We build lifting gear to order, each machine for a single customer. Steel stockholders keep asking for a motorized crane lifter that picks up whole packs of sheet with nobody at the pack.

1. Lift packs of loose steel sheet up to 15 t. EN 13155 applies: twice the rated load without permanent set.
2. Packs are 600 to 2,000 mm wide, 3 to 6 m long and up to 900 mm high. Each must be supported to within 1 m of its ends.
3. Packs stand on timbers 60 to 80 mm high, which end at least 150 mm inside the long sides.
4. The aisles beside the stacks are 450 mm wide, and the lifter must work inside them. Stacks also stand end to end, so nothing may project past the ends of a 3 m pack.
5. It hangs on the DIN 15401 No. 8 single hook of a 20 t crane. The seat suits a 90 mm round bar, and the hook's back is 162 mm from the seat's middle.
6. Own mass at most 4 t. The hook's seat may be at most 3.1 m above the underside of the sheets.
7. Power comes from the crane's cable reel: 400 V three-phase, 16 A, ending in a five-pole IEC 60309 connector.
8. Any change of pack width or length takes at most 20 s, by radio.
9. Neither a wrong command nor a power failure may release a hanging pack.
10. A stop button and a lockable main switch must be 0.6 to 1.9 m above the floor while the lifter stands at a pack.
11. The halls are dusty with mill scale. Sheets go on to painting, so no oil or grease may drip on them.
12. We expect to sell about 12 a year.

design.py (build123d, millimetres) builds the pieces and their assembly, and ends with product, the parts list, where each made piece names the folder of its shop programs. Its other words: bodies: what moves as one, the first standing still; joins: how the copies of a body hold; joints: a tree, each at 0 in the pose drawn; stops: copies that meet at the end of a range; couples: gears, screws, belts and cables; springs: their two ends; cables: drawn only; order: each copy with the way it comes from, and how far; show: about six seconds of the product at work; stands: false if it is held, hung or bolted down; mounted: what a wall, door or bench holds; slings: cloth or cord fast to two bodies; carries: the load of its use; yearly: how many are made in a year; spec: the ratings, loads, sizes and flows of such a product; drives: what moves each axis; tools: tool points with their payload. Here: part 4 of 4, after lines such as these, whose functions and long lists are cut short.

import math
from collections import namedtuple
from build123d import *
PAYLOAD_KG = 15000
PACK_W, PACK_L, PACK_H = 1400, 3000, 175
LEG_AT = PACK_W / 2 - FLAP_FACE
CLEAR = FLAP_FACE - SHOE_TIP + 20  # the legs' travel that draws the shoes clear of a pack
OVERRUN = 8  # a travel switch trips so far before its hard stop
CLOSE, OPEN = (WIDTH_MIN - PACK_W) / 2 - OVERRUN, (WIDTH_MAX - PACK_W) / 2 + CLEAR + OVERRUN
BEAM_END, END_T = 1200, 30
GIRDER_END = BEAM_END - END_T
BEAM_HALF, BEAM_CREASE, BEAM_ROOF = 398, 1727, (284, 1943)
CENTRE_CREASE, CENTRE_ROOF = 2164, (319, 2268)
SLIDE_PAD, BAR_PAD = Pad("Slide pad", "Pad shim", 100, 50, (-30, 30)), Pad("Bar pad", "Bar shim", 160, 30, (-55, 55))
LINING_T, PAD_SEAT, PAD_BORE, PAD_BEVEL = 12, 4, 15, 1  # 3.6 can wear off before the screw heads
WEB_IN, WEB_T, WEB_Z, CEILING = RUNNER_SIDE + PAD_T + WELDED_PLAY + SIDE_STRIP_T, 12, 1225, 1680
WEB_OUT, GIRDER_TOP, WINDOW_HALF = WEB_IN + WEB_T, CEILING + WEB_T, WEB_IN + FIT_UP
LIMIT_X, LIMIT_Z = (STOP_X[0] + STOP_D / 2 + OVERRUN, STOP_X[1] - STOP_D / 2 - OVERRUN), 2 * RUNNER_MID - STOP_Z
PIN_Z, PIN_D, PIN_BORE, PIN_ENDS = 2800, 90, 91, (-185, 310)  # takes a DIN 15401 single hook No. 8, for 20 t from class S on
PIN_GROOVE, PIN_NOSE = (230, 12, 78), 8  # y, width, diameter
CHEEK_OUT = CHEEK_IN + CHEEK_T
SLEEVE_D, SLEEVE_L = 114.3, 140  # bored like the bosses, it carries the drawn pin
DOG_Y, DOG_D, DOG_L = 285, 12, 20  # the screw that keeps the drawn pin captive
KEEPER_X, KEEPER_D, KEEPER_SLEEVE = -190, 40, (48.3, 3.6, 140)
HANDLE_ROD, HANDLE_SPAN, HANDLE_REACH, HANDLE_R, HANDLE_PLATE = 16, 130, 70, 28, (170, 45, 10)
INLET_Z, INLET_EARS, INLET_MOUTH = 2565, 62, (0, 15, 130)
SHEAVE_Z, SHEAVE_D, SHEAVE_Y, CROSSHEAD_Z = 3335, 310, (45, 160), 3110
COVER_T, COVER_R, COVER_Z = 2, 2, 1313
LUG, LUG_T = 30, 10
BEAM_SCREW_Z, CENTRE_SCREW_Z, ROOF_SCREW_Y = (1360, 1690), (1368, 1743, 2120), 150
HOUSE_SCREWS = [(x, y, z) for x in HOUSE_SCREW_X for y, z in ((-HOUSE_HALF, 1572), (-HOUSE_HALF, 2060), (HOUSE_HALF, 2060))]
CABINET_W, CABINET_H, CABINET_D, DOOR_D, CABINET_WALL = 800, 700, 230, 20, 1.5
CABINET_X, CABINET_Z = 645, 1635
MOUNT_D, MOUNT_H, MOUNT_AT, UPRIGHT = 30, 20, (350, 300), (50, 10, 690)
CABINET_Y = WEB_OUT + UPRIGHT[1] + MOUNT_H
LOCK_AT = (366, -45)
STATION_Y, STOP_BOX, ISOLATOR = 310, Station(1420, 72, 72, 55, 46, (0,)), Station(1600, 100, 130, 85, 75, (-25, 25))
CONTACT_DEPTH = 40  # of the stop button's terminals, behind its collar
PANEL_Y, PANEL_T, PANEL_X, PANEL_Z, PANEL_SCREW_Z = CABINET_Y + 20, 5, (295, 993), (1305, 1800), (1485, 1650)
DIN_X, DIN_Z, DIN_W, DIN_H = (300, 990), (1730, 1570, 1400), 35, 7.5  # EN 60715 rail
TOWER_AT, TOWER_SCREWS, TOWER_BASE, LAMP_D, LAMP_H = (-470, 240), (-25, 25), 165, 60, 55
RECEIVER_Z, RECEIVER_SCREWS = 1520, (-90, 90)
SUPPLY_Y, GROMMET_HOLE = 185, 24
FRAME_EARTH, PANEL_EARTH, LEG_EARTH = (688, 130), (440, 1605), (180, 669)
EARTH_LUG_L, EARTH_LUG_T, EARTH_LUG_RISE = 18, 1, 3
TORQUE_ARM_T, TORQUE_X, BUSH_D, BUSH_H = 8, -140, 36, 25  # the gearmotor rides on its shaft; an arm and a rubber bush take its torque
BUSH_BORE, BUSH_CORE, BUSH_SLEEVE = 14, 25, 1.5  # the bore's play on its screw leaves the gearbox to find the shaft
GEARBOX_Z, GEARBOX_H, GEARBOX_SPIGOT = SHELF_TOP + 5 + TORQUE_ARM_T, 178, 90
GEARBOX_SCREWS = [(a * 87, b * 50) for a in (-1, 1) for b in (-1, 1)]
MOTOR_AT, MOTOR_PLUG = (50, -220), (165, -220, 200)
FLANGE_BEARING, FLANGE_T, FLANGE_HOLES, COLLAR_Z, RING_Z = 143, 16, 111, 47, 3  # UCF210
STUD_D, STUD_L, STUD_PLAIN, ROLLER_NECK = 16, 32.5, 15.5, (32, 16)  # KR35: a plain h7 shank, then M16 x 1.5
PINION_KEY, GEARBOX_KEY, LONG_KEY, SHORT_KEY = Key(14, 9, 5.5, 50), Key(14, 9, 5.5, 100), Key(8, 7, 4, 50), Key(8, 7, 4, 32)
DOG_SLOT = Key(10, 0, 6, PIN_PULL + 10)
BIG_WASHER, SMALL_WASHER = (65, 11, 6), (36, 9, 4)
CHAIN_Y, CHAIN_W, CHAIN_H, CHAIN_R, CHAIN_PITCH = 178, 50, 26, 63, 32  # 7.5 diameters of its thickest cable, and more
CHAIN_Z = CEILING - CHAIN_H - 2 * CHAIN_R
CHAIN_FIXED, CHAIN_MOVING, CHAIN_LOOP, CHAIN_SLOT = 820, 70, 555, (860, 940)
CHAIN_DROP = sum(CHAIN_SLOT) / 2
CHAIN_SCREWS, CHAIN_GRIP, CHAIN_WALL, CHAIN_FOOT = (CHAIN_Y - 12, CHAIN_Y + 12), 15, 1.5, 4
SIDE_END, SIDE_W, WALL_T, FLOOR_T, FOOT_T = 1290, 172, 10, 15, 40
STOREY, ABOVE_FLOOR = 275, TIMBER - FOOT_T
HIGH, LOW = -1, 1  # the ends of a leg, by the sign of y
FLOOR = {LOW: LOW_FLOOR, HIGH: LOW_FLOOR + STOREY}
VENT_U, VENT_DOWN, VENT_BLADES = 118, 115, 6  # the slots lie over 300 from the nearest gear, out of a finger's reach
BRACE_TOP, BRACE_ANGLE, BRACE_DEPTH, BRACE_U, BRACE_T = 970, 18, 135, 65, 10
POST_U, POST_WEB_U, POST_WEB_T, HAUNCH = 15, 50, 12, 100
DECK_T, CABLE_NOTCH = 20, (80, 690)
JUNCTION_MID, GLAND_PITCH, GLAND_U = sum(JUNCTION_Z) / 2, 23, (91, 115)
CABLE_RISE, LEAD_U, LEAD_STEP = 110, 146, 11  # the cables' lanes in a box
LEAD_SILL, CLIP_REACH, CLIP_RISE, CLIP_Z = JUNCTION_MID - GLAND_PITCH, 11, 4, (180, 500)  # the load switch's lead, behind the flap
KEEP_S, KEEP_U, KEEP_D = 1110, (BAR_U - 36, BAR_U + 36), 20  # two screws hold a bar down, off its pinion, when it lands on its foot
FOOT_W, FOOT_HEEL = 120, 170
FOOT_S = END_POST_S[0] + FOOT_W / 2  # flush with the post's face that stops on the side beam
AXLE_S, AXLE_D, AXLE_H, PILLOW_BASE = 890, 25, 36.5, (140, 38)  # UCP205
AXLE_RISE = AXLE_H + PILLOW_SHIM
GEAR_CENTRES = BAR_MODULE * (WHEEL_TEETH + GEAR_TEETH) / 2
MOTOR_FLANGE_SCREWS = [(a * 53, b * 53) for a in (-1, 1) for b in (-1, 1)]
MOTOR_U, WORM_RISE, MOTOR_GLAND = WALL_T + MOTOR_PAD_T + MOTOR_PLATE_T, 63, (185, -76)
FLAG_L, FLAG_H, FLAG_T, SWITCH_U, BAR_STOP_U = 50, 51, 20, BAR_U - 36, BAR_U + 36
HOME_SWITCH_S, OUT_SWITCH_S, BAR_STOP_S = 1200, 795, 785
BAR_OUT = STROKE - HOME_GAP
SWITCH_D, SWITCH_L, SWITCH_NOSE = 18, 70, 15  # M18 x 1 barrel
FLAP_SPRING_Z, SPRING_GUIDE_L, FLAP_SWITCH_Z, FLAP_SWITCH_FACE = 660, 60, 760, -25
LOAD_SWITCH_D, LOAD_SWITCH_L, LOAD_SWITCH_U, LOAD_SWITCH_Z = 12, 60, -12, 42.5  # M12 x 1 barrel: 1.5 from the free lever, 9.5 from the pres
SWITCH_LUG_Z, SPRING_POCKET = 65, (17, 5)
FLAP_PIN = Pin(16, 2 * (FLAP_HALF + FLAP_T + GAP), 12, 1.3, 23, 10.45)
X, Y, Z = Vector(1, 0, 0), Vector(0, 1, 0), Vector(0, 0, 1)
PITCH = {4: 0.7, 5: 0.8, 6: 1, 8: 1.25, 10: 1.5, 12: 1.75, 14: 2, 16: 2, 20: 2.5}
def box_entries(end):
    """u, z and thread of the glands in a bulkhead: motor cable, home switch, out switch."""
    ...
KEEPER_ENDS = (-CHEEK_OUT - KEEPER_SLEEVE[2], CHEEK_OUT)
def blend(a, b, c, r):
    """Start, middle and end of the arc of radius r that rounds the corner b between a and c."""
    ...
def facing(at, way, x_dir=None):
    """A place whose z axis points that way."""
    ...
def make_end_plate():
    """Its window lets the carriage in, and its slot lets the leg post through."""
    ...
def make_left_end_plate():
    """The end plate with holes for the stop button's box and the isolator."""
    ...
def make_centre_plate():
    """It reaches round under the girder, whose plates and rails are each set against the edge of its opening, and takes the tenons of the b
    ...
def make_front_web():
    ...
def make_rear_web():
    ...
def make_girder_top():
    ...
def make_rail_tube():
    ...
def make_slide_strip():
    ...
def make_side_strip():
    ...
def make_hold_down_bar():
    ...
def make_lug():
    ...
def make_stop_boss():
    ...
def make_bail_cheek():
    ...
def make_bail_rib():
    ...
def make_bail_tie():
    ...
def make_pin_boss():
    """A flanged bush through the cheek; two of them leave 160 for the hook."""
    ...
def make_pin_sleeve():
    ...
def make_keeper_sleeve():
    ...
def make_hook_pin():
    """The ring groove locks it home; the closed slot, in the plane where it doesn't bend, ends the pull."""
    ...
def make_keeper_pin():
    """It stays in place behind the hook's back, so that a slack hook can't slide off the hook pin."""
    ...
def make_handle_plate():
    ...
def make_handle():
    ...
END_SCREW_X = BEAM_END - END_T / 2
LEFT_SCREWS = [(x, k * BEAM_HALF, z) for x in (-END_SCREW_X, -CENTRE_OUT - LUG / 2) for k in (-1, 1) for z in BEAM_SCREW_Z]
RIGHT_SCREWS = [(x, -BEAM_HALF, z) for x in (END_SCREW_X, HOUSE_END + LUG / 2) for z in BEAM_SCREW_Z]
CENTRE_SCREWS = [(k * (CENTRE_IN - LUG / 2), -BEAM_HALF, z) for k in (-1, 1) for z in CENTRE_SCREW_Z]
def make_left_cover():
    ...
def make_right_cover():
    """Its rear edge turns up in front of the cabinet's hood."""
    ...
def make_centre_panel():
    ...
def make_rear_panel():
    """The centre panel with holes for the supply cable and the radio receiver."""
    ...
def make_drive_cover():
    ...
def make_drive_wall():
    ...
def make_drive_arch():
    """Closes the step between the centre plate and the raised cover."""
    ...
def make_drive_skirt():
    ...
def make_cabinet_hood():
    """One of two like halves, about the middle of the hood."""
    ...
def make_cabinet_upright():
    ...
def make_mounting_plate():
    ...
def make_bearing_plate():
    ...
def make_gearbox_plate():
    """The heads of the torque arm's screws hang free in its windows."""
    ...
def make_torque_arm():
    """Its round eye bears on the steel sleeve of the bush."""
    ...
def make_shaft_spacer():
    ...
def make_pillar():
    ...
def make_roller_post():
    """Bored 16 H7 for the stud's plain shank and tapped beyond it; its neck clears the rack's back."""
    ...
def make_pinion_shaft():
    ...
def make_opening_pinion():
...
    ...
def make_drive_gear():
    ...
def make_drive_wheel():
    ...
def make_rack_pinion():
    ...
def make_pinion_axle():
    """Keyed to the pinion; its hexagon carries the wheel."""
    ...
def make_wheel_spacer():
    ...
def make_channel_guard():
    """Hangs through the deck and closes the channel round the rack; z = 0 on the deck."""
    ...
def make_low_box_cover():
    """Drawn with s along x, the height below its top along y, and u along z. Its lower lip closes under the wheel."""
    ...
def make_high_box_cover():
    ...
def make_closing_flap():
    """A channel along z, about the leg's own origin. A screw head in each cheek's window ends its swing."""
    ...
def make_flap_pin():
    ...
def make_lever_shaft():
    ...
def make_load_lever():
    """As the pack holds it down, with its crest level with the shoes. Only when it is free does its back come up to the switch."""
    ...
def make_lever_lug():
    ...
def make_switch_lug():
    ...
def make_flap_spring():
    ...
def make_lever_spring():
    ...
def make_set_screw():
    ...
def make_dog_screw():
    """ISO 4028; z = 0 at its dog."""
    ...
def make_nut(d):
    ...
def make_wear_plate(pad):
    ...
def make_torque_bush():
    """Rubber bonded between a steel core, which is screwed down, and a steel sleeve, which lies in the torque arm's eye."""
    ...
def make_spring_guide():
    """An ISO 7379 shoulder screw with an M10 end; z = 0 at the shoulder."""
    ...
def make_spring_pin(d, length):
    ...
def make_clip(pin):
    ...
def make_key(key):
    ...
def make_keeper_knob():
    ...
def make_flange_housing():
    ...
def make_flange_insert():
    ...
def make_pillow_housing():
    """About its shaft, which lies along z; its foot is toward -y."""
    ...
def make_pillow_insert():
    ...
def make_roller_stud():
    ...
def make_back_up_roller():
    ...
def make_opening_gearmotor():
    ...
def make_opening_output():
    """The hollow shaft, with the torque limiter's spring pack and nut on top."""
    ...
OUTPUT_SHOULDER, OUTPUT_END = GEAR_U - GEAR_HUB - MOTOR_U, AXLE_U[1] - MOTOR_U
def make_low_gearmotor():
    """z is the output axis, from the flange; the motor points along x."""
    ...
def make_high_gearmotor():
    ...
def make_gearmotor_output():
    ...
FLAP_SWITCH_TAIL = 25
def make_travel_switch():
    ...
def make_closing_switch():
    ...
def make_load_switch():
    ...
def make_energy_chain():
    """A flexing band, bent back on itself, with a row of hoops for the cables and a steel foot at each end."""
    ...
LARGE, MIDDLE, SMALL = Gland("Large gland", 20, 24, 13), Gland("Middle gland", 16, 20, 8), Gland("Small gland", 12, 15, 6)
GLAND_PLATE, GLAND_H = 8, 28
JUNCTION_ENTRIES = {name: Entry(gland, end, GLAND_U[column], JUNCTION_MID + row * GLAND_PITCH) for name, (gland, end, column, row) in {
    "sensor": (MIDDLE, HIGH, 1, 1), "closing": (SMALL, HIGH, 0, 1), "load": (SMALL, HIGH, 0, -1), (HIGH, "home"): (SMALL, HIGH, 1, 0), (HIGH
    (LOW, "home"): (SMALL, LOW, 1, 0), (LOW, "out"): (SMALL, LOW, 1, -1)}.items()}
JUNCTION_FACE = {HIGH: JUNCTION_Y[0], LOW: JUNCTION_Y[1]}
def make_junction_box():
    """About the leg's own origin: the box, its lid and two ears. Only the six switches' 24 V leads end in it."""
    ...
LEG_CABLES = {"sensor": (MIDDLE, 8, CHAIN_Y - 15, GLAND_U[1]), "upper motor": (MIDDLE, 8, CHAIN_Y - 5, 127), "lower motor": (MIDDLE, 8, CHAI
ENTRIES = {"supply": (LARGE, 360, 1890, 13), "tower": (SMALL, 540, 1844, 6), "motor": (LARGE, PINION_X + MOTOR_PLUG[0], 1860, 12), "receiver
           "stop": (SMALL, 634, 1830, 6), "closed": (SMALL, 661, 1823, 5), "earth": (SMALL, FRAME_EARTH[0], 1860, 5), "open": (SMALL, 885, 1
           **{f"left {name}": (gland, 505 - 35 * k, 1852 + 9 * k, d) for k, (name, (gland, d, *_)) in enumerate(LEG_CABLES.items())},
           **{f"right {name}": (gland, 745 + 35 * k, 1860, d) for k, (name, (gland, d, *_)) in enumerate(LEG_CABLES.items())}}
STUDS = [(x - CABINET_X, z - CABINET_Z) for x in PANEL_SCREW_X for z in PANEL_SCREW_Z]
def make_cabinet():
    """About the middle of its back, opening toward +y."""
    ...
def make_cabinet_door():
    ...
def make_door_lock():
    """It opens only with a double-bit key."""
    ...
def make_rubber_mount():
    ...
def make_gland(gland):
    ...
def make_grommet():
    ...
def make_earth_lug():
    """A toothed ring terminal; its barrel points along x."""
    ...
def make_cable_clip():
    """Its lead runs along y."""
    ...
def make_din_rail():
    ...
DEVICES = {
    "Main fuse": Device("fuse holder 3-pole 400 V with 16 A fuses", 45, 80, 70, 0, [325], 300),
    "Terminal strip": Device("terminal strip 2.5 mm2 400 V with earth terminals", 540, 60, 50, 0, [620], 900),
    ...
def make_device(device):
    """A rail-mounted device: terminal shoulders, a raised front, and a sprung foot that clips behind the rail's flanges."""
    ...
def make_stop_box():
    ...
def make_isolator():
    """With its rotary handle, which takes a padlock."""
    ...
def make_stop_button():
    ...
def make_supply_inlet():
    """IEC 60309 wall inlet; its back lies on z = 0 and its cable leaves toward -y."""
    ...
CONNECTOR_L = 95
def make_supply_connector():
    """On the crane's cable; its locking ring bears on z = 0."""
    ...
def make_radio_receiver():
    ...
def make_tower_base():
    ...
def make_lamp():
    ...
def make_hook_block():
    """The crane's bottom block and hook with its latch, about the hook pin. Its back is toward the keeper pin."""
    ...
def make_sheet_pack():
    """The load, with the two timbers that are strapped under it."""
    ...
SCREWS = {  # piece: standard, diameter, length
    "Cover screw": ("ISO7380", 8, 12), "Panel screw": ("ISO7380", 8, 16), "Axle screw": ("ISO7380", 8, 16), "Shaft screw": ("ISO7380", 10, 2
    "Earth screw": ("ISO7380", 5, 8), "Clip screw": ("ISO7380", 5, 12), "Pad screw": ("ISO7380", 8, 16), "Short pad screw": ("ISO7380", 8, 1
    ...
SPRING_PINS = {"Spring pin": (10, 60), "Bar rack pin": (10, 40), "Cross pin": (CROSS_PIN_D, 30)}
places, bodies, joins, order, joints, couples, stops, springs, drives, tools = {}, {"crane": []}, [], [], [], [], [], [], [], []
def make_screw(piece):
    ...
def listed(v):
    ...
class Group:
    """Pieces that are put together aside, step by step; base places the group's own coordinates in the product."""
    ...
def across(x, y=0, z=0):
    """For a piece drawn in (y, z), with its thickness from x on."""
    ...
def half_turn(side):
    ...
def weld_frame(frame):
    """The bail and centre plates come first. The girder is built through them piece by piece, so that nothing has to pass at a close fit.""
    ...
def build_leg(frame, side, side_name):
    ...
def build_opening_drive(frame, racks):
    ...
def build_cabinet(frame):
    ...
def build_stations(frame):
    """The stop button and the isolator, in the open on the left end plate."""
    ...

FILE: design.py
def close_covers(frame):
    def screw_on(spots):
        for k in (-1, 1):
            if side := [(x, y + k * COVER_T, z) for x, y, z in spots if y * k > 0]:
                frame.screws("Cover screw", side, Y * k)

    roof = BEAM_ROOF[1] + COVER_T
    left = frame.aside("left cover")
    cover = left.put("Left cover", across(0))
    left.put("Grommet", Pos(*TOWER_AT, roof) * Rot(180, 0, 0), -Z, 15, snap=[cover])
    left.put("Tower base", Pos(*TOWER_AT, roof), Z)
    left.screws("Clip screw", [(TOWER_AT[0] + x, TOWER_AT[1], BEAM_ROOF[1]) for x in TOWER_SCREWS], -Z)
    for k, piece in enumerate(("Green lamp", "Amber lamp", "Red lamp")):
        left.put(piece, Pos(*TOWER_AT, roof + TOWER_BASE + k * LAMP_H), Z, 20)
    frame.take(left, [Z * 20, -X * BEAM_END])
    frame.put("Right cover", across(0), Z, 700)
    frame.screws("Cover screw", [(k * END_SCREW_X, k * ROOF_SCREW_Y, roof) for k in (-1, 1)], Z)
    frame.put("Drive cover", across(0), [Z * 20, X * BEAM_END])
    frame.put("Centre panel", across(0), -Y, 300)
    rear = frame.aside("rear panel")
    panel = rear.put("Rear panel", half_turn(-1) * across(0))
    rear.put("Grommet", facing((0, BEAM_HALF + COVER_T, RECEIVER_Z), -Y), -Y, 15, snap=[panel])
    rear.put("Radio receiver", facing((0, BEAM_HALF + COVER_T, RECEIVER_Z), Y, X), Y)
    rear.screws("Clip screw", [(0, BEAM_HALF, RECEIVER_Z + z) for z in RECEIVER_SCREWS], -Y)
    rear.put("Grommet", Pos(0, SUPPLY_Y, CENTRE_ROOF[1]), Z, 15, snap=[panel])
    frame.take(rear, Y, 300)
    screw_on([*LEFT_SCREWS, *RIGHT_SCREWS, *HOUSE_SCREWS, *CENTRE_SCREWS, *((x, -y, z) for x, y, z in CENTRE_SCREWS)])
    frame.put("Supply inlet", facing((0, CHEEK_OUT + LUG_T, INLET_Z), Y, -X), Y)
    frame.screws("Cover screw", [(k * INLET_EARS, CHEEK_OUT + LUG_T + 3, INLET_Z) for k in (-1, 1)], Y)


CONNECTOR_AT = Vector(0, CHEEK_OUT + LUG_T + INLET_MOUTH[2], INLET_Z + INLET_MOUTH[1])


def hang_up(frame):
    frame.put("Hook block", Pos(0, 0, PIN_Z), Z, 400, "crane")
    handle, on_pin = frame.aside("handle"), lambda y: facing((0, y, PIN_Z), Y, -X)
    handle_plate = handle.put("Handle plate", on_pin(PIN_ENDS[1]))
    handle.put("Handle", on_pin(PIN_ENDS[1] + HANDLE_PLATE[2]), Y, weld=[handle_plate])
    pin = frame.aside("pull pin")
    pin.put("Hook pin", on_pin(0))
    pin.take(handle, Y)
    pin.screws("Handle bolt", [(0, PIN_ENDS[1] + HANDLE_PLATE[2], PIN_Z)], Y)
    frame.take(pin, Y, 480)
    frame.put("Dog screw", facing((DOG_SLOT.depth - 1 - PIN_D / 2, DOG_Y, PIN_Z), -X), -X, 30)
    frame.put("Lock nut", Pos(0, PIN_GROOVE[0], PIN_Z + SLEEVE_D / 2), Z)
    frame.screws("Lock screw", [(0, PIN_GROOVE[0], PIN_Z + PIN_GROOVE[2] / 2 + SCREWS["Lock screw"][2])], Z)
    frame.put("Keeper pin", facing((KEEPER_X, 0, PIN_Z), Y), -Y, 450)
    frame.put("Keeper knob", facing((KEEPER_X, KEEPER_ENDS[0], PIN_Z), -Y), -Y, 30)
    frame.put("Large washer", facing((KEEPER_X, CHEEK_OUT, PIN_Z), Y), Y, 15)
    frame.screws("Shaft screw", [(KEEPER_X, CHEEK_OUT + BIG_WASHER[2], PIN_Z)], Y)
    frame.put("Supply connector", facing(CONNECTOR_AT, Y), Y)
    frame.put("Sheet pack", Location(), -Y, PACK_L, "pack")
    joints.insert(0, {"name": "swing", "type": "hinge", "on": "crane", "moves": "frame", "at": frame.point(0, 0, PIN_Z), "axis": [0, 1, 0], "slack": True})
    # The pack only rests on the shoes. When the crane lands it on its timbers and lowers on, it rises off them and frees the load levers.
    joints.append({"name": "pack", "type": "slide", "on": "frame", "moves": "pack", "at": frame.point(0, 0, FOOT_T), "axis": [0, 0, 1], "range": [0, ABOVE_FLOOR],
                   "lifts_off": True, "holds_by": "load"})


frame = Group("", "frame", Pos(0, 0, ABOVE_FLOOR))
weld_frame(frame)
legs, racks, chains = {}, {}, {}
for side, side_name in ((1, "right"), (-1, "left")):
    legs[side], racks[side], chains[side] = build_leg(frame, side, side_name)
build_opening_drive(frame, racks)
build_cabinet(frame)
build_stations(frame)
close_covers(frame)
hang_up(frame)
order += frame.steps


# ================================================================ cables
EARTH = "#9ab520 plastic"


def run(group, d, *corners, body=None):
    """Points and headings along straight runs between corners, bent to three diameters."""
    at = [Vector(c) for c in corners]
    heading = [(b - a).normalized() for a, b in zip(at, at[1:])]
    points = [(at[0], heading[0])]
    for k in range(1, len(at) - 1):
        start, _, end = blend(*at[k - 1:k + 2], 3 * d + 1)
        points += [(start, heading[k - 1]), (end, heading[k])]
    points.append((at[-1], heading[-1]))
    kept = [p for k, p in enumerate(points) if k == 0 or (p[0] - points[k - 1][0]).length > 0.5]
    return [[body or group.body, group.point(*p), group.way(way)] for p, way in kept]


def cable(d, *runs, finish="black rubber"):
    cables.append({"d": d, "finish": finish, "through": [point for points in runs for point in points]})


def terminal(piece, number, up, x=0):
    """A place on the upper or lower terminals of a device in the cabinet."""
    device = DEVICES[piece]
    return Vector(device.xs[number] + x, PANEL_Y + PANEL_T + 30, DIN_Z[device.rail] + up * device.h / 2)


def from_cabinet(name):
    """Corners from the terminals out through the cable's gland, to the lane behind the cabinet."""
    _, x, z, _ = ENTRIES[name]
    top = terminal("Terminal strip", 0, 1)
    return [(x, top.Y, top.Z), (x, top.Y, z), (x, SUPPLY_Y, z)], x, z, ENTRIES[name][3]


def lay_frame_cables():
    def to_station(box, lead, x, z, inside=0):
        """Corners from the lane behind the cabinet, down beside the girder and through the left end plate."""
        y = STATION_Y + box.leads[lead]
        return [(x, SUPPLY_Y, z), (x, y, z - 140), (x, y, box.z), (-BEAM_END - inside, y, box.z)]

    start, x, z, d = from_cabinet("supply")
    cable(d, run(frame, d, *start, *to_station(ISOLATOR, 0, 130 - GIRDER_END, z)), finish="light grey rubber")
    cable(d, run(frame, d, (0, SUPPLY_Y, INLET_Z - 95), (0, SUPPLY_Y, z + d + 2), *to_station(ISOLATOR, 1, 75 - GIRDER_END, z + d + 2)), finish="light grey rubber")
    grip, block_top = CONNECTOR_AT + Y * CONNECTOR_L, (0, SHEAVE_Y[1] + 30, SHEAVE_Z + SHEAVE_D / 2)
    cable(d, run(frame, d, grip, grip + Y * 50, (-120, grip.Y + 50, PIN_Z + 50)), run(frame, d, Vector(block_top) - Z * SHEAVE_D, block_top, body="crane"), finish="light grey rubber")
    start, x, z, d = from_cabinet("stop")
    cable(d, run(frame, d, *start, *to_station(STOP_BOX, 0, 185 - GIRDER_END, z, STOP_BOX.depth - CONTACT_DEPTH)))
    start, x, z, d = from_cabinet("tower")
    cable(d, run(frame, d, *start, (TOWER_AT[0], SUPPLY_Y, z), (*TOWER_AT, z), (*TOWER_AT, BEAM_ROOF[1] + COVER_T + TOWER_BASE - 7)))
    start, x, z, d = from_cabinet("receiver")
    cable(d, run(frame, d, *start, (0, SUPPLY_Y, z), (0, 340, z), (0, 340, RECEIVER_Z), (0, BEAM_HALF + COVER_T + 4, RECEIVER_Z)))
    start, x, z, d = from_cabinet("motor")
    cable(d, run(frame, d, *start[:2], (x, MOTOR_PLUG[1], z), (x, MOTOR_PLUG[1], GEARBOX_Z + MOTOR_PLUG[2])))
    start, x, z, d = from_cabinet("earth")
    cable(d, run(frame, d, *start, (x, SUPPLY_Y, GIRDER_TOP + EARTH_LUG_RISE), (x, FRAME_EARTH[1] + EARTH_LUG_L, GIRDER_TOP + EARTH_LUG_RISE)), finish=EARTH)
    tail = -WEB_OUT - SWITCH_L + SWITCH_NOSE
    for name, limit in zip(("closed", "open"), LIMIT_X):
        start, x, z, d = from_cabinet(name)
        way = [*start, (limit, SUPPLY_Y, z)] if name == "closed" else [*start, (limit, 0, z)]
        cable(d, run(frame, d, *way, (limit, tail - 25, z - 40), (limit, tail - 25, LIMIT_Z), (limit, tail, LIMIT_Z)))


def lay_cabinet_wires():
    def wire(a, b, d=5, out=0):
        """From one terminal to another, in the gap between their rails, or round the front of the devices."""
        (p, p_up), (q, q_up) = (terminal(*a), a[2]), (terminal(*b), b[2])
        p1, q1 = p + Z * (p_up * 22), q + Z * (q_up * 22)
        way = [p1, p1 + Y * out, q1 + Y * out, q1] if out else [] if abs(p.X - q.X) < 1 else [p1, Vector(q.X, q.Y, p1.Z)]
        cable(d, run(frame, d, p, *way, q), finish="dark blue plastic" if d < 5 else "black plastic")

    earth = terminal("Terminal strip", 0, -1, PANEL_EARTH[0] - DEVICES["Terminal strip"].xs[0])
    barrel = Vector(earth.X, PANEL_Y + PANEL_T + EARTH_LUG_RISE, PANEL_EARTH[1] + EARTH_LUG_L)
    cable(5, run(frame, 5, earth, earth - Z * 15, barrel + Z * 15, barrel), finish=EARTH)
    wire(("Terminal strip", 0, -1, -260), ("Main fuse", 0, 1), 5, 70)
    wire(("Main fuse", 0, -1), ("Safety contactor", 0, 1))
    wire(("Safety contactor", 0, -1), ("Safety contactor", 1, -1))
    wire(("Safety contactor", 1, 1), ("Motor breaker", 0, 1, -12))
    wire(("Main fuse", 0, -1, 14), ("Power supply", 0, 1, -12), 4, 105)
    wire(("Power supply", 0, 1, -20), ("Phase monitor", 0, -1, 10), 4)
    wire(("Power supply", 0, 1, 10), ("Safety relay", 0, -1), 4)
    wire(("Power supply", 0, -1), ("Controller", 0, 1, 30), 4, 90)
    wire(("Safety relay", 0, 1, -6), ("Safety contactor", 1, 1, -14), 3, 120)
    wire(("Safety relay", 0, 1, 0), ("Safety contactor", 0, 1, -14), 3, 128)
    wire(("Safety relay", 0, -1, -6), ("Terminal strip", 0, -1, 250), 3, 105)
    wire(("Phase monitor", 0, 1), ("Controller", 0, 1), 3, 136)
    wire(("Controller", 0, 1, -30), ("Terminal strip", 0, -1, -230), 4, 90)
    for k in range(2):
        wire(("Load relay", k, 1), ("Terminal strip", 0, -1, 258 + 8 * k), 4, 95 + 8 * k)
    wire(("Power supply", 0, -1, -15), ("Load relay", 1, -1, 5), 3)
    wire(("Load relay", 1, -1, -5), ("Load relay", 0, -1, 5), 3)
    wire(("Load relay", 0, -1, -5), ("Reversing contactor", 4, 1, 25), 3)
    for k in range(5):
        x = DEVICES["Motor breaker"].xs[k] - DEVICES["Terminal strip"].xs[0]
        if k:
            wire(("Motor breaker", k - 1, 1, 12), ("Motor breaker", k, 1, -12))
            wire(("Reversing contactor", k - 1, 1, 30), ("Reversing contactor", k, 1, -30), 3)
        wire(("Motor breaker", k, -1), ("Reversing contactor", k, 1))
        wire(("Reversing contactor", k, -1), ("Terminal strip", 0, -1, x), 5, 90)
        wire(("Brake rectifier", k, 1), ("Terminal strip", 0, -1, x + 15), 3, 112)
        wire(("Reversing contactor", k, -1, 30), ("Brake rectifier", k, -1), 3)
        wire(("Controller", 0, -1, 15 * k - 30), ("Reversing contactor", k, -1, -30), 3)


def lay_leg_cables(side, leg):
    upper, lower, high = CEILING - CHAIN_H / 2, CHAIN_Z + CHAIN_H / 2 + 1, JUNCTION_MID + GLAND_PITCH

    def entry(name):
        _, end, u, z = JUNCTION_ENTRIES[name]
        return Vector(u, JUNCTION_FACE[end] - end * GLAND_PLATE, z)

    def into_box(end, number, u, z, drop, *inside):
        """Corners from under the duct, through a gland of the bulkhead, and down to a lane in the box."""
        gland_u, gland_z, _ = box_entries(end)[number]
        down = [(gland_u, drop, gland_z), (gland_u, drop, inside[0][2])] if end == LOW else [(gland_u, drop, gland_z)] if inside[0][1] == drop else []
        return [(a, end * s, b) for a, s, b in ((u, 540, z), (gland_u, 680, gland_z), *down, *inside)]

    gland_s, (lug_y, lug_z), lug_u = AXLE_S + MOTOR_GLAND[0], LEG_EARTH, BRACE_U + BRACE_T + EARTH_LUG_RISE
    ends = {"sensor": [(GLAND_U[1], 68, high), entry("sensor")],
            "earth": [(LEG_CABLES["earth"][3], 68, 1400), (CABLE_NOTCH[0] + 6, -40, 1000), (CABLE_NOTCH[0] + 6, -40, lug_z), (CABLE_NOTCH[0] + 6, -110, lug_z), (lug_u, -145, lug_z), (lug_u, EARTH_LUG_L - lug_y, lug_z)]}
    for end, name in ((LOW, "lower motor"), (HIGH, "upper motor")):
        deck, u = FLOOR[end] + STOREY, LEG_CABLES[name][3]
        lane, switch_top = deck + CABLE_RISE, deck + SWITCH_L - SWITCH_NOSE
        home, out = lane + LEAD_STEP, lane - LEAD_STEP
        ends[name] = [(u, 68, high + 4), *into_box(end, 0, u, high + 4, 810, (VENT_U, gland_s, lane), (VENT_U, gland_s, deck + AXLE_RISE + GEAR_CENTRES + MOTOR_GLAND[1]))]
        start = entry((end, "home"))
        cable(5, run(leg, 5, start, *into_box(end, 1, start.X, start.Z, 812, (LEAD_U, gland_s + 35, home), (SWITCH_U, HOME_SWITCH_S - 35, home), (SWITCH_U, HOME_SWITCH_S, home),
                                              (SWITCH_U, HOME_SWITCH_S, switch_top))))
        start = entry((end, "out"))
        cable(5, run(leg, 5, start, *into_box(end, 2, start.X, start.Z, OUT_SWITCH_S, (SWITCH_U, OUT_SWITCH_S, out), (SWITCH_U, OUT_SWITCH_S, switch_top))))
    for name, (_, d, lane, u) in LEG_CABLES.items():
        start, x, level, _ = from_cabinet(f"{leg.body.split()[0]} {name}")
        way = [*start[:2], (x, lane, level)] if side > 0 else [*start, (-CHAIN_DROP, SUPPLY_Y, level)]
        loop = [["frame", frame.point(side * (CHAIN_LOOP - (upper - lower) / 2), side * lane, (upper + lower) / 2), [0, 0, -1]]]
        cable(d, run(frame, d, *way, *((side * x, side * lane, z) for x, z in ((CHAIN_DROP, level), (CHAIN_DROP, upper), (CHAIN_LOOP, upper)))), loop,
              run(leg, d, (CHAIN_LOOP - LEG_AT, lane, lower), (u, lane, lower), (u, 68, lower), *ends[name]), finish=EARTH if name == "earth" else "black rubber")
    cable(5, run(leg, 5, (POST_WEB_U + FLAP_SWITCH_TAIL, 0, FLAP_SWITCH_Z), (GLAND_U[0], 0, FLAP_SWITCH_Z), (GLAND_U[0], 0, high), entry("closing")))
    top = LOAD_SWITCH_Z + LOAD_SWITCH_L
    lead = [(LOAD_SWITCH_U, top), (LOAD_SWITCH_U, top + 20), (-CLIP_RISE, top + 50), (-CLIP_RISE, LEAD_SILL), (GLAND_U[0], LEAD_SILL)]
    cable(4, run(leg, 4, *((u, 0, z) for u, z in lead), entry("load")))


cables = []
lay_frame_cables()
lay_cabinet_wires()
for side, leg in legs.items():
    lay_leg_cables(side, leg)


# ================================================================ parts list
YELLOW, S355, SHEET, ZINC = "#e39a1c paint", "structural steel S355", "steel DC01", "zinc steel"
MADE = {
    (S355, YELLOW): ["End plate", "Left end plate", "Centre plate", "Front web", "Rear web", "Girder top", "Rail tube", "Lug", "Bail cheek", "Bail rib", "Bail tie", "Pin boss",
                     "Pin sleeve", "Keeper sleeve", "Cabinet upright", "Bearing plate", "Gearbox plate", "Torque arm", "Inner wall", "Outer wall", "Bottom plate", "Middle plate", "Top plate",
                     "Post cheek", "Post web", "Brace plate", "Junction brace", "Brace flange", "High bulkhead", "Low bulkhead", "Box jamb", "Shoe", "Guard rib", "Wear strip", "Runner",
                     "Stop boss", "Carriage deck", "Rack seat", "Stop lug", "Chain post", "Chain arm", "Duct lug", "Motor pad", "Lever lug", "Switch lug", "Sole plate",
                     "Tail block", "Switch flag", "Bar cap", "Tall post plate", "Short post plate", "Tall post strip", "Short post strip", "Foot", "Motor plate", "Load lever"],
    ("structural steel S690", YELLOW): ["Extension bar"],  # double load brings about 500 MPa to the toes of its sole plates' welds
    (S355, "steel"): ["Slide strip", "Side strip", "Hold-down bar"],
    ("mild steel S235", YELLOW): ["Drive wall", "Drive arch", "Drive skirt", "Cabinet hood", "Pinion guard", "Channel guard"],
    (SHEET, YELLOW): ["Left cover", "Right cover", "Centre panel", "Rear panel", "Drive cover", "Low box cover", "High box cover", "Cable duct"],
    ("mild steel S235", "#33363b paint"): ["Closing flap", "Handle", "Handle plate"],
    ("mild steel S235", ZINC): ["Pillar", "Shaft spacer", "Pinion shroud", "Large washer", "Small washer", "Wheel spacer", "Mounting plate"],
    (SHEET, "steel"): ["Pad shim", "Bar shim", "Pillow shim"],
    ("alloy steel 42CrMo4", "steel"): ["Pinion shaft", "Opening pinion", "Pinion axle"],
    ("alloy steel 42CrMo4", ZINC): ["Hook pin"],
    ("steel C45", "steel"): ["Short rack", "Long rack", "Bar rack", "Drive gear", "Drive wheel", "Rack pinion"],
    ("steel C45", ZINC): ["Keeper pin", "Roller post", "Flap pin"],
    ("stainless steel 304", "stainless steel"): ["Flap spring", "Lever spring", "Lever shaft"],
}


def thread(male, d, start, way, length, pitch=0):
    return {"male": male, "d": d, "pitch": pitch or PITCH[d], "from": listed(Vector(start)), "to": listed(Vector(start) + way * length)}


def bought(name, finish, grams, *threads, **more):
    return {"bought": name, "finish": finish, "grams": grams, **({"threads": list(threads)} if threads else {}), **more}


def wear_plate(pad, kind, finish, material, density):
    return bought(f"self-lubricating wear plate {pad.length} x {pad.width} x {LINING_T}, {kind}", finish, round(density * pad.length * pad.width * LINING_T), material=material)


def lamp(colour, finish):
    return bought(f"signal tower lamp module, {colour} LED 24 V 1 W", finish, 70, thread(True, 30, (0, 0, 0), -Z, 7, 1.5), thread(False, 30, (0, 0, LAMP_H), -Z, 8, 1.5))


OPENING_MOTOR = "geared brake motor 400 V 1.1 kW IEC 90, two-stage worm gearbox 160:1 with friction torque limiter"
BAR_MOTOR = "geared brake motor 400 V 0.37 kW IEC 71, size 63 worm gearbox 80:1"
CABINET = "steel control cabinet 800 x 700 x 250 IP55, its door with hinges and seal"
BLUE, GREY, BLACK = "#2f5f96 paint", "#c9ccc8 plastic", "black plastic"
BOUGHT = {
    **{piece: {"bought": f"{standard} M{d}x{length}"} for piece, (standard, d, length) in SCREWS.items()},
    **{piece: bought(f"parallel key DIN 6885 A {key.w}x{key.h}x{key.length}", "steel", round(key.w * key.h * key.length * 0.0075), material="steel C45")
       for piece, key in (("Pinion key", PINION_KEY), ("Gearbox key", GEARBOX_KEY), ("Long key", LONG_KEY), ("Short key", SHORT_KEY))},
    **{piece: bought(device.name, GREY, device.grams) for piece, device in DEVICES.items()},
    **{g.piece: bought(f"cable gland M{g.thread}x1.5", GREY, g.thread, thread(True, g.thread, (0, 0, 0), -Z, GLAND_PLATE, 1.5)) for g in (LARGE, MIDDLE, SMALL)},
    **{piece: bought(f"slotted spring pin ISO 8752 {d}x{length}", "blackened steel", round(0.0037 * d * d * length), material="spring steel") for piece, (d, length) in SPRING_PINS.items()},
    "Slide pad": wear_plate(SLIDE_PAD, "bronze with graphite plugs", "bronze", "phosphor bronze", 0.0072),
    "Bar pad": wear_plate(BAR_PAD, "fabric laminate with PTFE", GREY, "phenolic laminate", 0.0012),
    "Set screw": {"bought": "ISO4026 M8x8"},
    "Dog screw": bought(f"set screw with dog point ISO 4028 M{DOG_D}x{DOG_L}", "blackened steel", 12, thread(True, DOG_D, (0, 0, 7), Z, DOG_L - 7)),
    "Flap clip": {"bought": f"DIN6799 {FLAP_PIN.groove}"},
    "Lock nut": {"bought": "ISO4032 M10"},
    "Hold-down nut": {"bought": f"ISO4032 M{KEEP_D}"},
    "Torque bush": bought(f"rubber-metal bush {BUSH_BORE} x {BUSH_D} x {BUSH_H} with steel core and steel sleeve", ZINC, 105),
    "Spring guide": bought("shoulder screw ISO 7379 12x60", "blackened steel", 75, thread(True, 10, (0, 0, 0), -Z, 16)),
    "Keeper knob": bought("steel knob 56 with M10 stud", "chrome", 600, thread(True, 10, (0, 0, 0), -Z, 18)),
    "Flange bearing": bought("sealed flange bearing unit UCF210", BLUE, 1700),
    "Flange insert": bought("sealed flange bearing unit UCF210", "steel", 800, thread(False, 8, (0, 31, COLLAR_Z), -Y, 6.3)),
    "Pillow block": bought("sealed pillow block bearing unit UCP205", BLUE, 600),
    "Pillow insert": bought("sealed pillow block bearing unit UCP205", "steel", 200),
    "Roller stud": bought("cam follower needle bearing KR35", "steel", 95, thread(True, STUD_D, (0, 0, STUD_PLAIN), Z, STUD_L - STUD_PLAIN, 1.5)),
    "Back-up roller": bought("cam follower needle bearing KR35", "steel", 75),
    "Opening gearmotor": bought(OPENING_MOTOR, BLUE, 52000, *(thread(False, 12, at, Z, 20) for at in GEARBOX_SCREWS)),
    "Opening output": bought(OPENING_MOTOR, "steel", 7000),
    **{piece: bought(BAR_MOTOR, BLUE, 14500, *(thread(False, 8, at, Z, 14) for at in MOTOR_FLANGE_SCREWS)) for piece in ("Low gearmotor", "High gearmotor")},
    "Gearmotor output": bought(BAR_MOTOR, "steel", 1700, thread(False, 8, (0, 0, OUTPUT_END), -Z, 16)),
    "Travel switch": bought("inductive proximity switch M18 24 V, 8 mm range", "nickel", 70, thread(True, SWITCH_D, (0, 0, 0), -Z, SWITCH_NOSE, 1)),
    "Closing switch": bought("inductive safety switch M18 x 100 24 V, 8 mm range", "nickel", 100, thread(True, SWITCH_D, (0, 0, 0), -Z, FLAP_SWITCH_TAIL, 1)),
    "Load switch": bought("inductive safety switch M12 x 60 24 V, two outputs, 4 mm range", "nickel", 40, thread(True, LOAD_SWITCH_D, (0, 0, 0), -Z, SWITCH_LUG_Z - LOAD_SWITCH_Z, 1)),
    "Energy chain": bought("energy chain on a flexing band, 50 x 26, radius 63, steel feet with cable ties", BLACK, 180, *(thread(False, 4, (CHAIN_FIXED - CHAIN_GRIP, y, CEILING), -Z, CHAIN_FOOT) for y in CHAIN_SCREWS),
                           material="PA6", flexible=True),
    "Junction box": bought("junction box 160 x 75 x 55 IP66 with 12 terminals 24 V", GREY, 400,
                           *(thread(False, gland.thread, (u, JUNCTION_FACE[end], z), -Y * end, GLAND_PLATE, 1.5) for gland, end, u, z in JUNCTION_ENTRIES.values())),
    "Cabinet": bought(CABINET, "#9d9f9c paint", 17000, thread(False, 10, (LOCK_AT[0], CABINET_D, LOCK_AT[1]), -Y, 12),
                      *(thread(False, 8, (x, PANEL_Y - CABINET_Y, z), -Y, 14) for x, z in STUDS),
                      *(thread(False, g.thread, (x - CABINET_X, 0, z - CABINET_Z), Y, GLAND_PLATE, 1.5) for g, x, z, _ in ENTRIES.values())),
    "Cabinet door": bought(CABINET, "#d6d7d3 paint", 7500),
    "Door lock": bought("cabinet lock with escutcheon and double-bit key insert", BLACK, 90, thread(True, 10, (0, 0, -DOOR_D), -Z, 12)),
    "Rubber mount": bought("rubber mount 30 x 20 M8", "black rubber", 45, thread(True, 8, (0, 0, 0), -Z, 8), thread(False, 8, (0, 0, MOUNT_H), -Z, 12)),
    "Grommet": bought("grommet 24 x 14", "black rubber", 4, material="rubber EPDM"),
    "Earth lug": bought("toothed earth ring lug M5 for 6 mm2", "tin", 3, material="copper"),
    "Cable clip": bought("P-clip for a 4 mm cable", BLACK, 1, material="PA6"),
    "DIN rail": bought("mounting rail EN 60715 35 x 7.5", ZINC, 240),
    "Stop button": bought("emergency stop button 22 mm, two contacts 24 V", "#c0281e plastic", 60, thread(True, 22, (0, 0, 0), -Z, 12, 1.5)),
    "Stop box": bought("surface box IP66 for one 22 mm button", "#e8c51c plastic", 150, thread(False, 22, (0, 0, STOP_BOX.depth), -Z, 12, 1.5)),
    "Isolator": bought("enclosed load-break isolator switch 3-pole 400 V 25 A IP66, padlockable handle", GREY, 550),
    "Supply inlet": bought("wall inlet IEC 60309 400 V 16 A 5-pole", "#8d9096 plastic", 400, thread(False, 56, INLET_MOUTH, -Z, 35, 4)),
    "Supply connector": bought("supply connector IEC 60309 400 V 16 A 5-pole with locking ring and cord grip", "#8d9096 plastic", 250, thread(True, 56, (0, 0, 0), -Z, 25, 4)),
    "Radio receiver": bought("radio control receiver 24 V with stop relays", GREY, 700, *(thread(False, 5, (0, y, 0), Z, 12) for y in RECEIVER_SCREWS)),
    "Tower base": bought("signal tower foot and base 24 V", GREY, 250, thread(False, 30, (0, 0, TOWER_BASE), -Z, 8, 1.5), *(thread(False, 5, (x, 0, 0), Z, 12) for x in TOWER_SCREWS)),
    "Green lamp": lamp("green", "#b9d3bd plastic"),
    "Amber lamp": lamp("amber", "#e6d3ae plastic"),
    "Red lamp": lamp("red", "#b02535 plastic"),
    "Hook block": {"bought": "the crane's hook block 20 t, hook DIN 15401 No. 8", "finish": "#d68a3a paint", "material": "steel C45", "prop": True},
    "Sheet pack": {"bought": "pack of steel sheets 1400 x 3000 on two timbers", "finish": "#5f646c paint", "material": "mild steel S235", "prop": True},
}


bars = [joint["name"] for joint in joints if joint["name"].endswith("bar")]
levers, flaps = ({joint["name"]: joint["range"][1] for joint in joints if joint["name"].endswith(kind)} for kind in ("lever", "flap"))


def copies(piece, shape):
    return [at * shape for at in places[piece]]


if __name__ == "__main__":
    assembly = Compound(children=[
        *copies("Girder top", make_girder_top()),  # Girder top
        *copies("Pinion guard", make_pinion_guard()),  # Pinion guard
        *copies("Front web", make_front_web()),  # Front web
        *copies("Rail tube", make_rail_tube()),  # Rail tube
        *copies("Slide strip", make_slide_strip()),  # Slide strip
        *copies("Side strip", make_side_strip()),  # Side strip
        *copies("Hold-down bar", make_hold_down_bar()),  # Hold-down bar
        *copies("Rear web", make_rear_web()),  # Rear web
        *copies("Centre plate", make_centre_plate()),  # Centre plate
        *copies("Bail cheek", make_bail_cheek()),  # Bail cheek
        *copies("End plate", make_end_plate()),  # End plate
        *copies("Left end plate", make_left_end_plate()),  # Left end plate
        *copies("Stop boss", make_stop_boss()),  # Stop boss
        *copies("Bail tie", make_bail_tie()),  # Bail tie
        *copies("Pin boss", make_pin_boss()),  # Pin boss
        *copies("Bail rib", make_bail_rib()),  # Bail rib
        *copies("Pin sleeve", make_pin_sleeve()),  # Pin sleeve
        *copies("Keeper sleeve", make_keeper_sleeve()),  # Keeper sleeve
        *copies("Lug", make_lug()),  # Lug
        *copies("Cabinet upright", make_cabinet_upright()),  # Cabinet upright
        *copies("Cabinet hood", make_cabinet_hood()),  # Cabinet hood
        *copies("Drive arch", make_drive_arch()),  # Drive arch
        *copies("Drive wall", make_drive_wall()),  # Drive wall
        *copies("Drive skirt", make_drive_skirt()),  # Drive skirt
        *copies("Inner wall", make_inner_wall()),  # Inner wall
        *copies("Middle plate", make_middle_plate()),  # Middle plate
        *copies("Outer wall", make_outer_wall()),  # Outer wall
        *copies("Bottom plate", make_bottom_plate()),  # Bottom plate
        *copies("Top plate", make_top_plate()),  # Top plate
        *copies("Post web", make_post_web()),  # Post web
        *copies("Post cheek", make_post_cheek()),  # Post cheek
        *copies("Carriage deck", make_carriage_deck()),  # Carriage deck
        *copies("Junction brace", make_junction_brace()),  # Junction brace
        *copies("Brace plate", make_brace_plate()),  # Brace plate
        *copies("Duct lug", make_duct_lug()),  # Duct lug
        *copies("Motor pad", make_motor_pad()),  # Motor pad
        *copies("Box jamb", make_box_jamb()),  # Box jamb
        *copies("Brace flange", make_brace_flange()),  # Brace flange
        *copies("Low bulkhead", make_low_bulkhead()),  # Low bulkhead
        *copies("Wear strip", make_wear_strip()),  # Wear strip
        *copies("Guard rib", make_guard_rib()),  # Guard rib
        *copies("Runner", make_runner()),  # Runner
        *copies("Lever lug", make_lever_lug()),  # Lever lug
        *copies("Switch lug", make_switch_lug()),  # Switch lug
        *copies("High bulkhead", make_high_bulkhead()),  # High bulkhead
        *copies("Shoe", make_shoe()),  # Shoe
        *copies("Rack seat", make_rack_seat()),  # Rack seat
        *copies("Stop lug", make_stop_lug()),  # Stop lug
        *copies("Chain post", make_chain_post()),  # Chain post
        *copies("Extension bar", make_extension_bar()),  # Extension bar
        *copies("Sole plate", make_sole_plate()),  # Sole plate
        *copies("Bar rack", make_bar_rack()),  # Bar rack
        *copies("Bar rack pin", make_spring_pin(*SPRING_PINS["Bar rack pin"])),  # Bar rack pin
        *copies("Bar rack screw", make_screw("Bar rack screw")),  # Bar rack screw
        *copies("Tail block", make_tail_block()),  # Tail block
        *copies("Switch flag", make_switch_flag()),  # Switch flag
        *copies("Tall post plate", make_tall_post_plate()),  # Tall post plate
        *copies("Bar cap", make_bar_cap()),  # Bar cap
        *copies("Tall post strip", make_tall_post_strip()),  # Tall post strip
        *copies("Foot", make_foot()),  # Foot
        *copies("Bar shim", make_bar_shim()),  # Bar shim

        *copies("Bar pad", make_wear_plate(BAR_PAD)),  # Bar pad
        *copies("Short pad screw", make_screw("Short pad screw")),  # Short pad screw
        *copies("Pad shim", make_pad_shim()),  # Pad shim
        *copies("Slide pad", make_wear_plate(SLIDE_PAD)),  # Slide pad
        *copies("Pad screw", make_screw("Pad screw")),  # Pad screw
        *copies("Bar stop", make_screw("Bar stop")),  # Bar stop
        *copies("Hold-down nut", make_nut(KEEP_D)),  # Hold-down nut
        *copies("Hold-down screw", make_screw("Hold-down screw")),  # Hold-down screw
        *copies("Travel switch", make_travel_switch()),  # Travel switch
        *copies("Channel guard", make_channel_guard()),  # Channel guard
        *copies("Clip screw", make_screw("Clip screw")),  # Clip screw
        *copies("Pinion axle", make_pinion_axle()),  # Pinion axle
        *copies("Long key", make_key(LONG_KEY)),  # Long key
        *copies("Rack pinion", make_rack_pinion()),  # Rack pinion
        *copies("Pillow block", make_pillow_housing()),  # Pillow block
        *copies("Pillow insert", make_pillow_insert()),  # Pillow insert
        *copies("Small washer", make_small_washer()),  # Small washer
        *copies("Axle screw", make_screw("Axle screw")),  # Axle screw
        *copies("Pillow shim", make_pillow_shim()),  # Pillow shim
        *copies("Pillow screw", make_screw("Pillow screw")),  # Pillow screw
        *copies("Middle gland", make_gland(MIDDLE)),  # Middle gland
        *copies("Small gland", make_gland(SMALL)),  # Small gland
        *copies("High gearmotor", make_high_gearmotor()),  # High gearmotor
        *copies("Gearmotor output", make_gearmotor_output()),  # Gearmotor output
        *copies("Motor plate", make_motor_plate()),  # Motor plate
        *copies("Flange screw", make_screw("Flange screw")),  # Flange screw
        *copies("Motor screw", make_screw("Motor screw")),  # Motor screw
        *copies("Wheel spacer", make_wheel_spacer()),  # Wheel spacer
        *copies("Short key", make_key(SHORT_KEY)),  # Short key
        *copies("Drive wheel", make_drive_wheel()),  # Drive wheel
        *copies("Drive gear", make_drive_gear()),  # Drive gear
        *copies("High box cover", make_high_box_cover()),  # High box cover
        *copies("Cover screw", make_screw("Cover screw")),  # Cover screw
        *copies("Short post plate", make_short_post_plate()),  # Short post plate
        *copies("Short post strip", make_short_post_strip()),  # Short post strip
        *copies("Low gearmotor", make_low_gearmotor()),  # Low gearmotor
        *copies("Low box cover", make_low_box_cover()),  # Low box cover
        *copies("Load switch", make_load_switch()),  # Load switch
        *copies("Port screw", make_screw("Port screw")),  # Port screw
        *copies("Lever spring", make_lever_spring()),  # Lever spring
        *copies("Load lever", make_load_lever()),  # Load lever
        *copies("Spigot screw", make_screw("Spigot screw")),  # Spigot screw
        *copies("Lever shaft", make_lever_shaft()),  # Lever shaft
        *copies("Cross pin", make_spring_pin(*SPRING_PINS["Cross pin"])),  # Cross pin
        *copies("Cable clip", make_cable_clip()),  # Cable clip
        *copies("Small screw", make_screw("Small screw")),  # Small screw
        *copies("Closing switch", make_closing_switch()),  # Closing switch
        *copies("Spring guide", make_spring_guide()),  # Spring guide
        *copies("Flap spring", make_flap_spring()),  # Flap spring
        *copies("Closing flap", make_closing_flap()),  # Closing flap
        *copies("Flap pin", make_flap_pin()),  # Flap pin
        *copies("Flap clip", make_clip(FLAP_PIN)),  # Flap clip
        *copies("Flap stop", make_screw("Flap stop")),  # Flap stop
        *copies("Earth lug", make_earth_lug()),  # Earth lug
        *copies("Earth screw", make_screw("Earth screw")),  # Earth screw
        *copies("Junction box", make_junction_box()),  # Junction box
        *copies("Cable duct", make_cable_duct()),  # Cable duct
        *copies("Chain arm", make_chain_arm()),  # Chain arm
        *copies("Panel screw", make_screw("Panel screw")),  # Panel screw
        *copies("Short rack", make_short_rack()),  # Short rack
        *copies("Spring pin", make_spring_pin(*SPRING_PINS["Spring pin"])),  # Spring pin
        *copies("Rack screw", make_screw("Rack screw")),  # Rack screw
        *copies("Carriage stop", make_screw("Carriage stop")),  # Carriage stop
        *copies("Energy chain", make_energy_chain()),  # Energy chain
        *copies("Chain screw", make_screw("Chain screw")),  # Chain screw
        *copies("Long rack", make_long_rack()),  # Long rack
        *copies("Bearing plate", make_bearing_plate()),  # Bearing plate
        *copies("Flange bearing", make_flange_housing()),  # Flange bearing
        *copies("Flange insert", make_flange_insert()),  # Flange insert
        *copies("Bearing bolt", make_screw("Bearing bolt")),  # Bearing bolt
        *copies("Pinion shaft", make_pinion_shaft()),  # Pinion shaft
        *copies("Set screw", make_set_screw()),  # Set screw
        *copies("Pinion shroud", make_pinion_shroud()),  # Pinion shroud
        *copies("Pinion key", make_key(PINION_KEY)),  # Pinion key
        *copies("Opening pinion", make_opening_pinion()),  # Opening pinion
        *copies("Large washer", make_large_washer()),  # Large washer
        *copies("Shaft screw", make_screw("Shaft screw")),  # Shaft screw
        *copies("Roller post", make_roller_post()),  # Roller post
        *copies("Post screw", make_screw("Post screw")),  # Post screw
        *copies("Roller stud", make_roller_stud()),  # Roller stud
        *copies("Back-up roller", make_back_up_roller()),  # Back-up roller
        *copies("Pillar", make_pillar()),  # Pillar
        *copies("Gearbox plate", make_gearbox_plate()),  # Gearbox plate
        *copies("Shaft spacer", make_shaft_spacer()),  # Shaft spacer
        *copies("Torque bush", make_torque_bush()),  # Torque bush
        *copies("Bush screw", make_screw("Bush screw")),  # Bush screw
        *copies("Torque arm", make_torque_arm()),  # Torque arm
        *copies("Opening gearmotor", make_opening_gearmotor()),  # Opening gearmotor
        *copies("Opening output", make_opening_output()),  # Opening output
        *copies("Gearbox screw", make_screw("Gearbox screw")),  # Gearbox screw
        *copies("Pillar screw", make_screw("Pillar screw")),  # Pillar screw
        *copies("Gearbox key", make_key(GEARBOX_KEY)),  # Gearbox key
        *copies("Rubber mount", make_rubber_mount()),  # Rubber mount
        *copies("Cabinet", make_cabinet()),  # Cabinet
        *copies("Large gland", make_gland(LARGE)),  # Large gland
        *copies("Mounting plate", make_mounting_plate()),  # Mounting plate
        *copies("DIN rail", make_din_rail()),  # DIN rail
        *copies("Main fuse", make_device(DEVICES["Main fuse"])),  # Main fuse
        *copies("Terminal strip", make_device(DEVICES["Terminal strip"])),  # Terminal strip
        *copies("Phase monitor", make_device(DEVICES["Phase monitor"])),  # Phase monitor
        *copies("Safety relay", make_device(DEVICES["Safety relay"])),  # Safety relay
        *copies("Safety contactor", make_device(DEVICES["Safety contactor"])),  # Safety contactor
        *copies("Motor breaker", make_device(DEVICES["Motor breaker"])),  # Motor breaker
        *copies("Load relay", make_device(DEVICES["Load relay"])),  # Load relay
        *copies("Power supply", make_device(DEVICES["Power supply"])),  # Power supply
        *copies("Controller", make_device(DEVICES["Controller"])),  # Controller
        *copies("Reversing contactor", make_device(DEVICES["Reversing contactor"])),  # Reversing contactor
        *copies("Brake rectifier", make_device(DEVICES["Brake rectifier"])),  # Brake rectifier
        *copies("Cabinet door", make_cabinet_door()),  # Cabinet door
        *copies("Door lock", make_door_lock()),  # Door lock
        *copies("Stop box", make_stop_box()),  # Stop box
        *copies("Isolator", make_isolator()),  # Isolator
        *copies("Stop button", make_stop_button()),  # Stop button
        *copies("Left cover", make_left_cover()),  # Left cover
        *copies("Grommet", make_grommet()),  # Grommet
        *copies("Tower base", make_tower_base()),  # Tower base
        *copies("Green lamp", make_lamp()),  # Green lamp
        *copies("Amber lamp", make_lamp()),  # Amber lamp
        *copies("Red lamp", make_lamp()),  # Red lamp
        *copies("Right cover", make_right_cover()),  # Right cover
        *copies("Drive cover", make_drive_cover()),  # Drive cover
        *copies("Centre panel", make_centre_panel()),  # Centre panel
        *copies("Rear panel", make_rear_panel()),  # Rear panel
        *copies("Radio receiver", make_radio_receiver()),  # Radio receiver
        *copies("Supply inlet", make_supply_inlet()),  # Supply inlet
        *copies("Hook block", make_hook_block()),  # Hook block
        *copies("Handle plate", make_handle_plate()),  # Handle plate
        *copies("Handle", make_handle()),  # Handle
        *copies("Hook pin", make_hook_pin()),  # Hook pin
        *copies("Handle bolt", make_screw("Handle bolt")),  # Handle bolt
        *copies("Dog screw", make_dog_screw()),  # Dog screw
        *copies("Lock nut", make_nut(10)),  # Lock nut
        *copies("Lock screw", make_screw("Lock screw")),  # Lock screw
        *copies("Keeper pin", make_keeper_pin()),  # Keeper pin
        *copies("Keeper knob", make_keeper_knob()),  # Keeper knob
        *copies("Supply connector", make_supply_connector()),  # Supply connector
        *copies("Sheet pack", make_sheet_pack()),  # Sheet pack
    ])

product = {
    "name": "Motorized sheet pack lifter, 15 t",
    "yearly": 12,
    "pieces": {**{piece: {"folder": piece.lower().replace(" ", "_").replace("-", "_"), "material": material, "finish": finish} for (material, finish), names in MADE.items() for piece in names}, **BOUGHT},
    "bodies": bodies,
    "joins": joins,  # all welds are MAG fillets or butts
    "joints": joints,
    "stops": stops,
    "couples": couples,
    "springs": springs,
    "slings": [[chains[side], "frame", leg.body] for side, leg in legs.items()],  # the chains roll at their own radius and never come taut
    "drives": drives,
    "tools": tools,
    # Supply: 400 V 3~ 16 A from the crane's cable reel, by its connector and the inlet to the lockable isolator, and on to the terminals and the main fuse (both cables 5 x 2.5).
    # Earth: from the terminals to a lug on the mounting plate, past the rubber mounts to one on the frame, by a wire of its own (6 mm2) to one on each leg, and in its cable to every motor.
    # Drive rail: 400 V, 7 A rated, through two safety contactors in series to five breakers and five reversing contactors.
    # Control rail: 24 V 5 A from the power supply, for controller, safety and load relays, contactor coils, switches, receiver and tower.
    # Brake rail: 180 V 0.2 A a brake, from one rectifier behind each reversing contactor.
    # Opening motor (2.6 A, 14 A starting) and its brake: reversing contactor 1, rectifier 1, motor cable (7 x 1.5).
    # Bar motors (1.1 A, 5 A starting) and their brakes: contactors and rectifiers 2 to 5, and one unbroken chain cable each (7 x 0.75).
    # Bar travel and closing switches: controller inputs, each leg's sensor cable (12 x 0.25), junction box, switch leads (4 x 0.34).
    # Each brake's leads leave its rectifier by the terminals, in its motor's cable.
    # Opening travel switches, radio receiver and tower: controller inputs and outputs, by their own leads. There are no encoders; each motor's fan is on its shaft.
    # Stop button (its own cable) and the receiver's stop relays: safety relay, which drops both safety contactors, so that all brakes close.
    # Load switches: both outputs of each go by the sensor cable to a load relay. The two relays in series feed the coils that open the legs or move a bar.
    # A load switch is on only while its levers are free, so a load, a cut lead, a lost supply or a broken spring all forbid these moves. Opening also takes two buttons.
    "cables": cables,
    "order": order,
    "show": [
        {"move": {"pack": ABOVE_FLOOR - 10, **levers}, "seconds": 0.5},
        {"move": {"right leg": CLEAR, **flaps}, "seconds": 0.5},
        {"move": {"right leg": OPEN - OVERRUN}, "seconds": 0.8},
        {"move": dict.fromkeys(bars, BAR_OUT - OVERRUN), "seconds": 1.5},
        {"move": dict.fromkeys(bars, (PACK_L - FOOT_W) / 2 - FOOT_S), "seconds": 1.4},
        {"move": {"right leg": CLEAR}, "seconds": 0.8},
        {"move": {"right leg": 0, **dict.fromkeys(flaps, 0)}, "seconds": 0.5},
        {"move": {"pack": 0, **dict.fromkeys(levers, 0)}, "seconds": 0.5},
    ],
    # EN 13155 asks for twice the load without a set. The worst case is 15 t on the tips of the four feet alone, with the bars run out.
    "carries": [{"on": [f"{piece}-{k + 1}" for piece in ("Shoe", "Foot") for k in range(len(places[piece]))], "newtons": round(PAYLOAD_KG * 9.81)}],
    "stands": False,
    "mounted": ["Hook block-1"],
    "spec": {"grams": 3600000, "volts": 400, "watts": 2700},
}
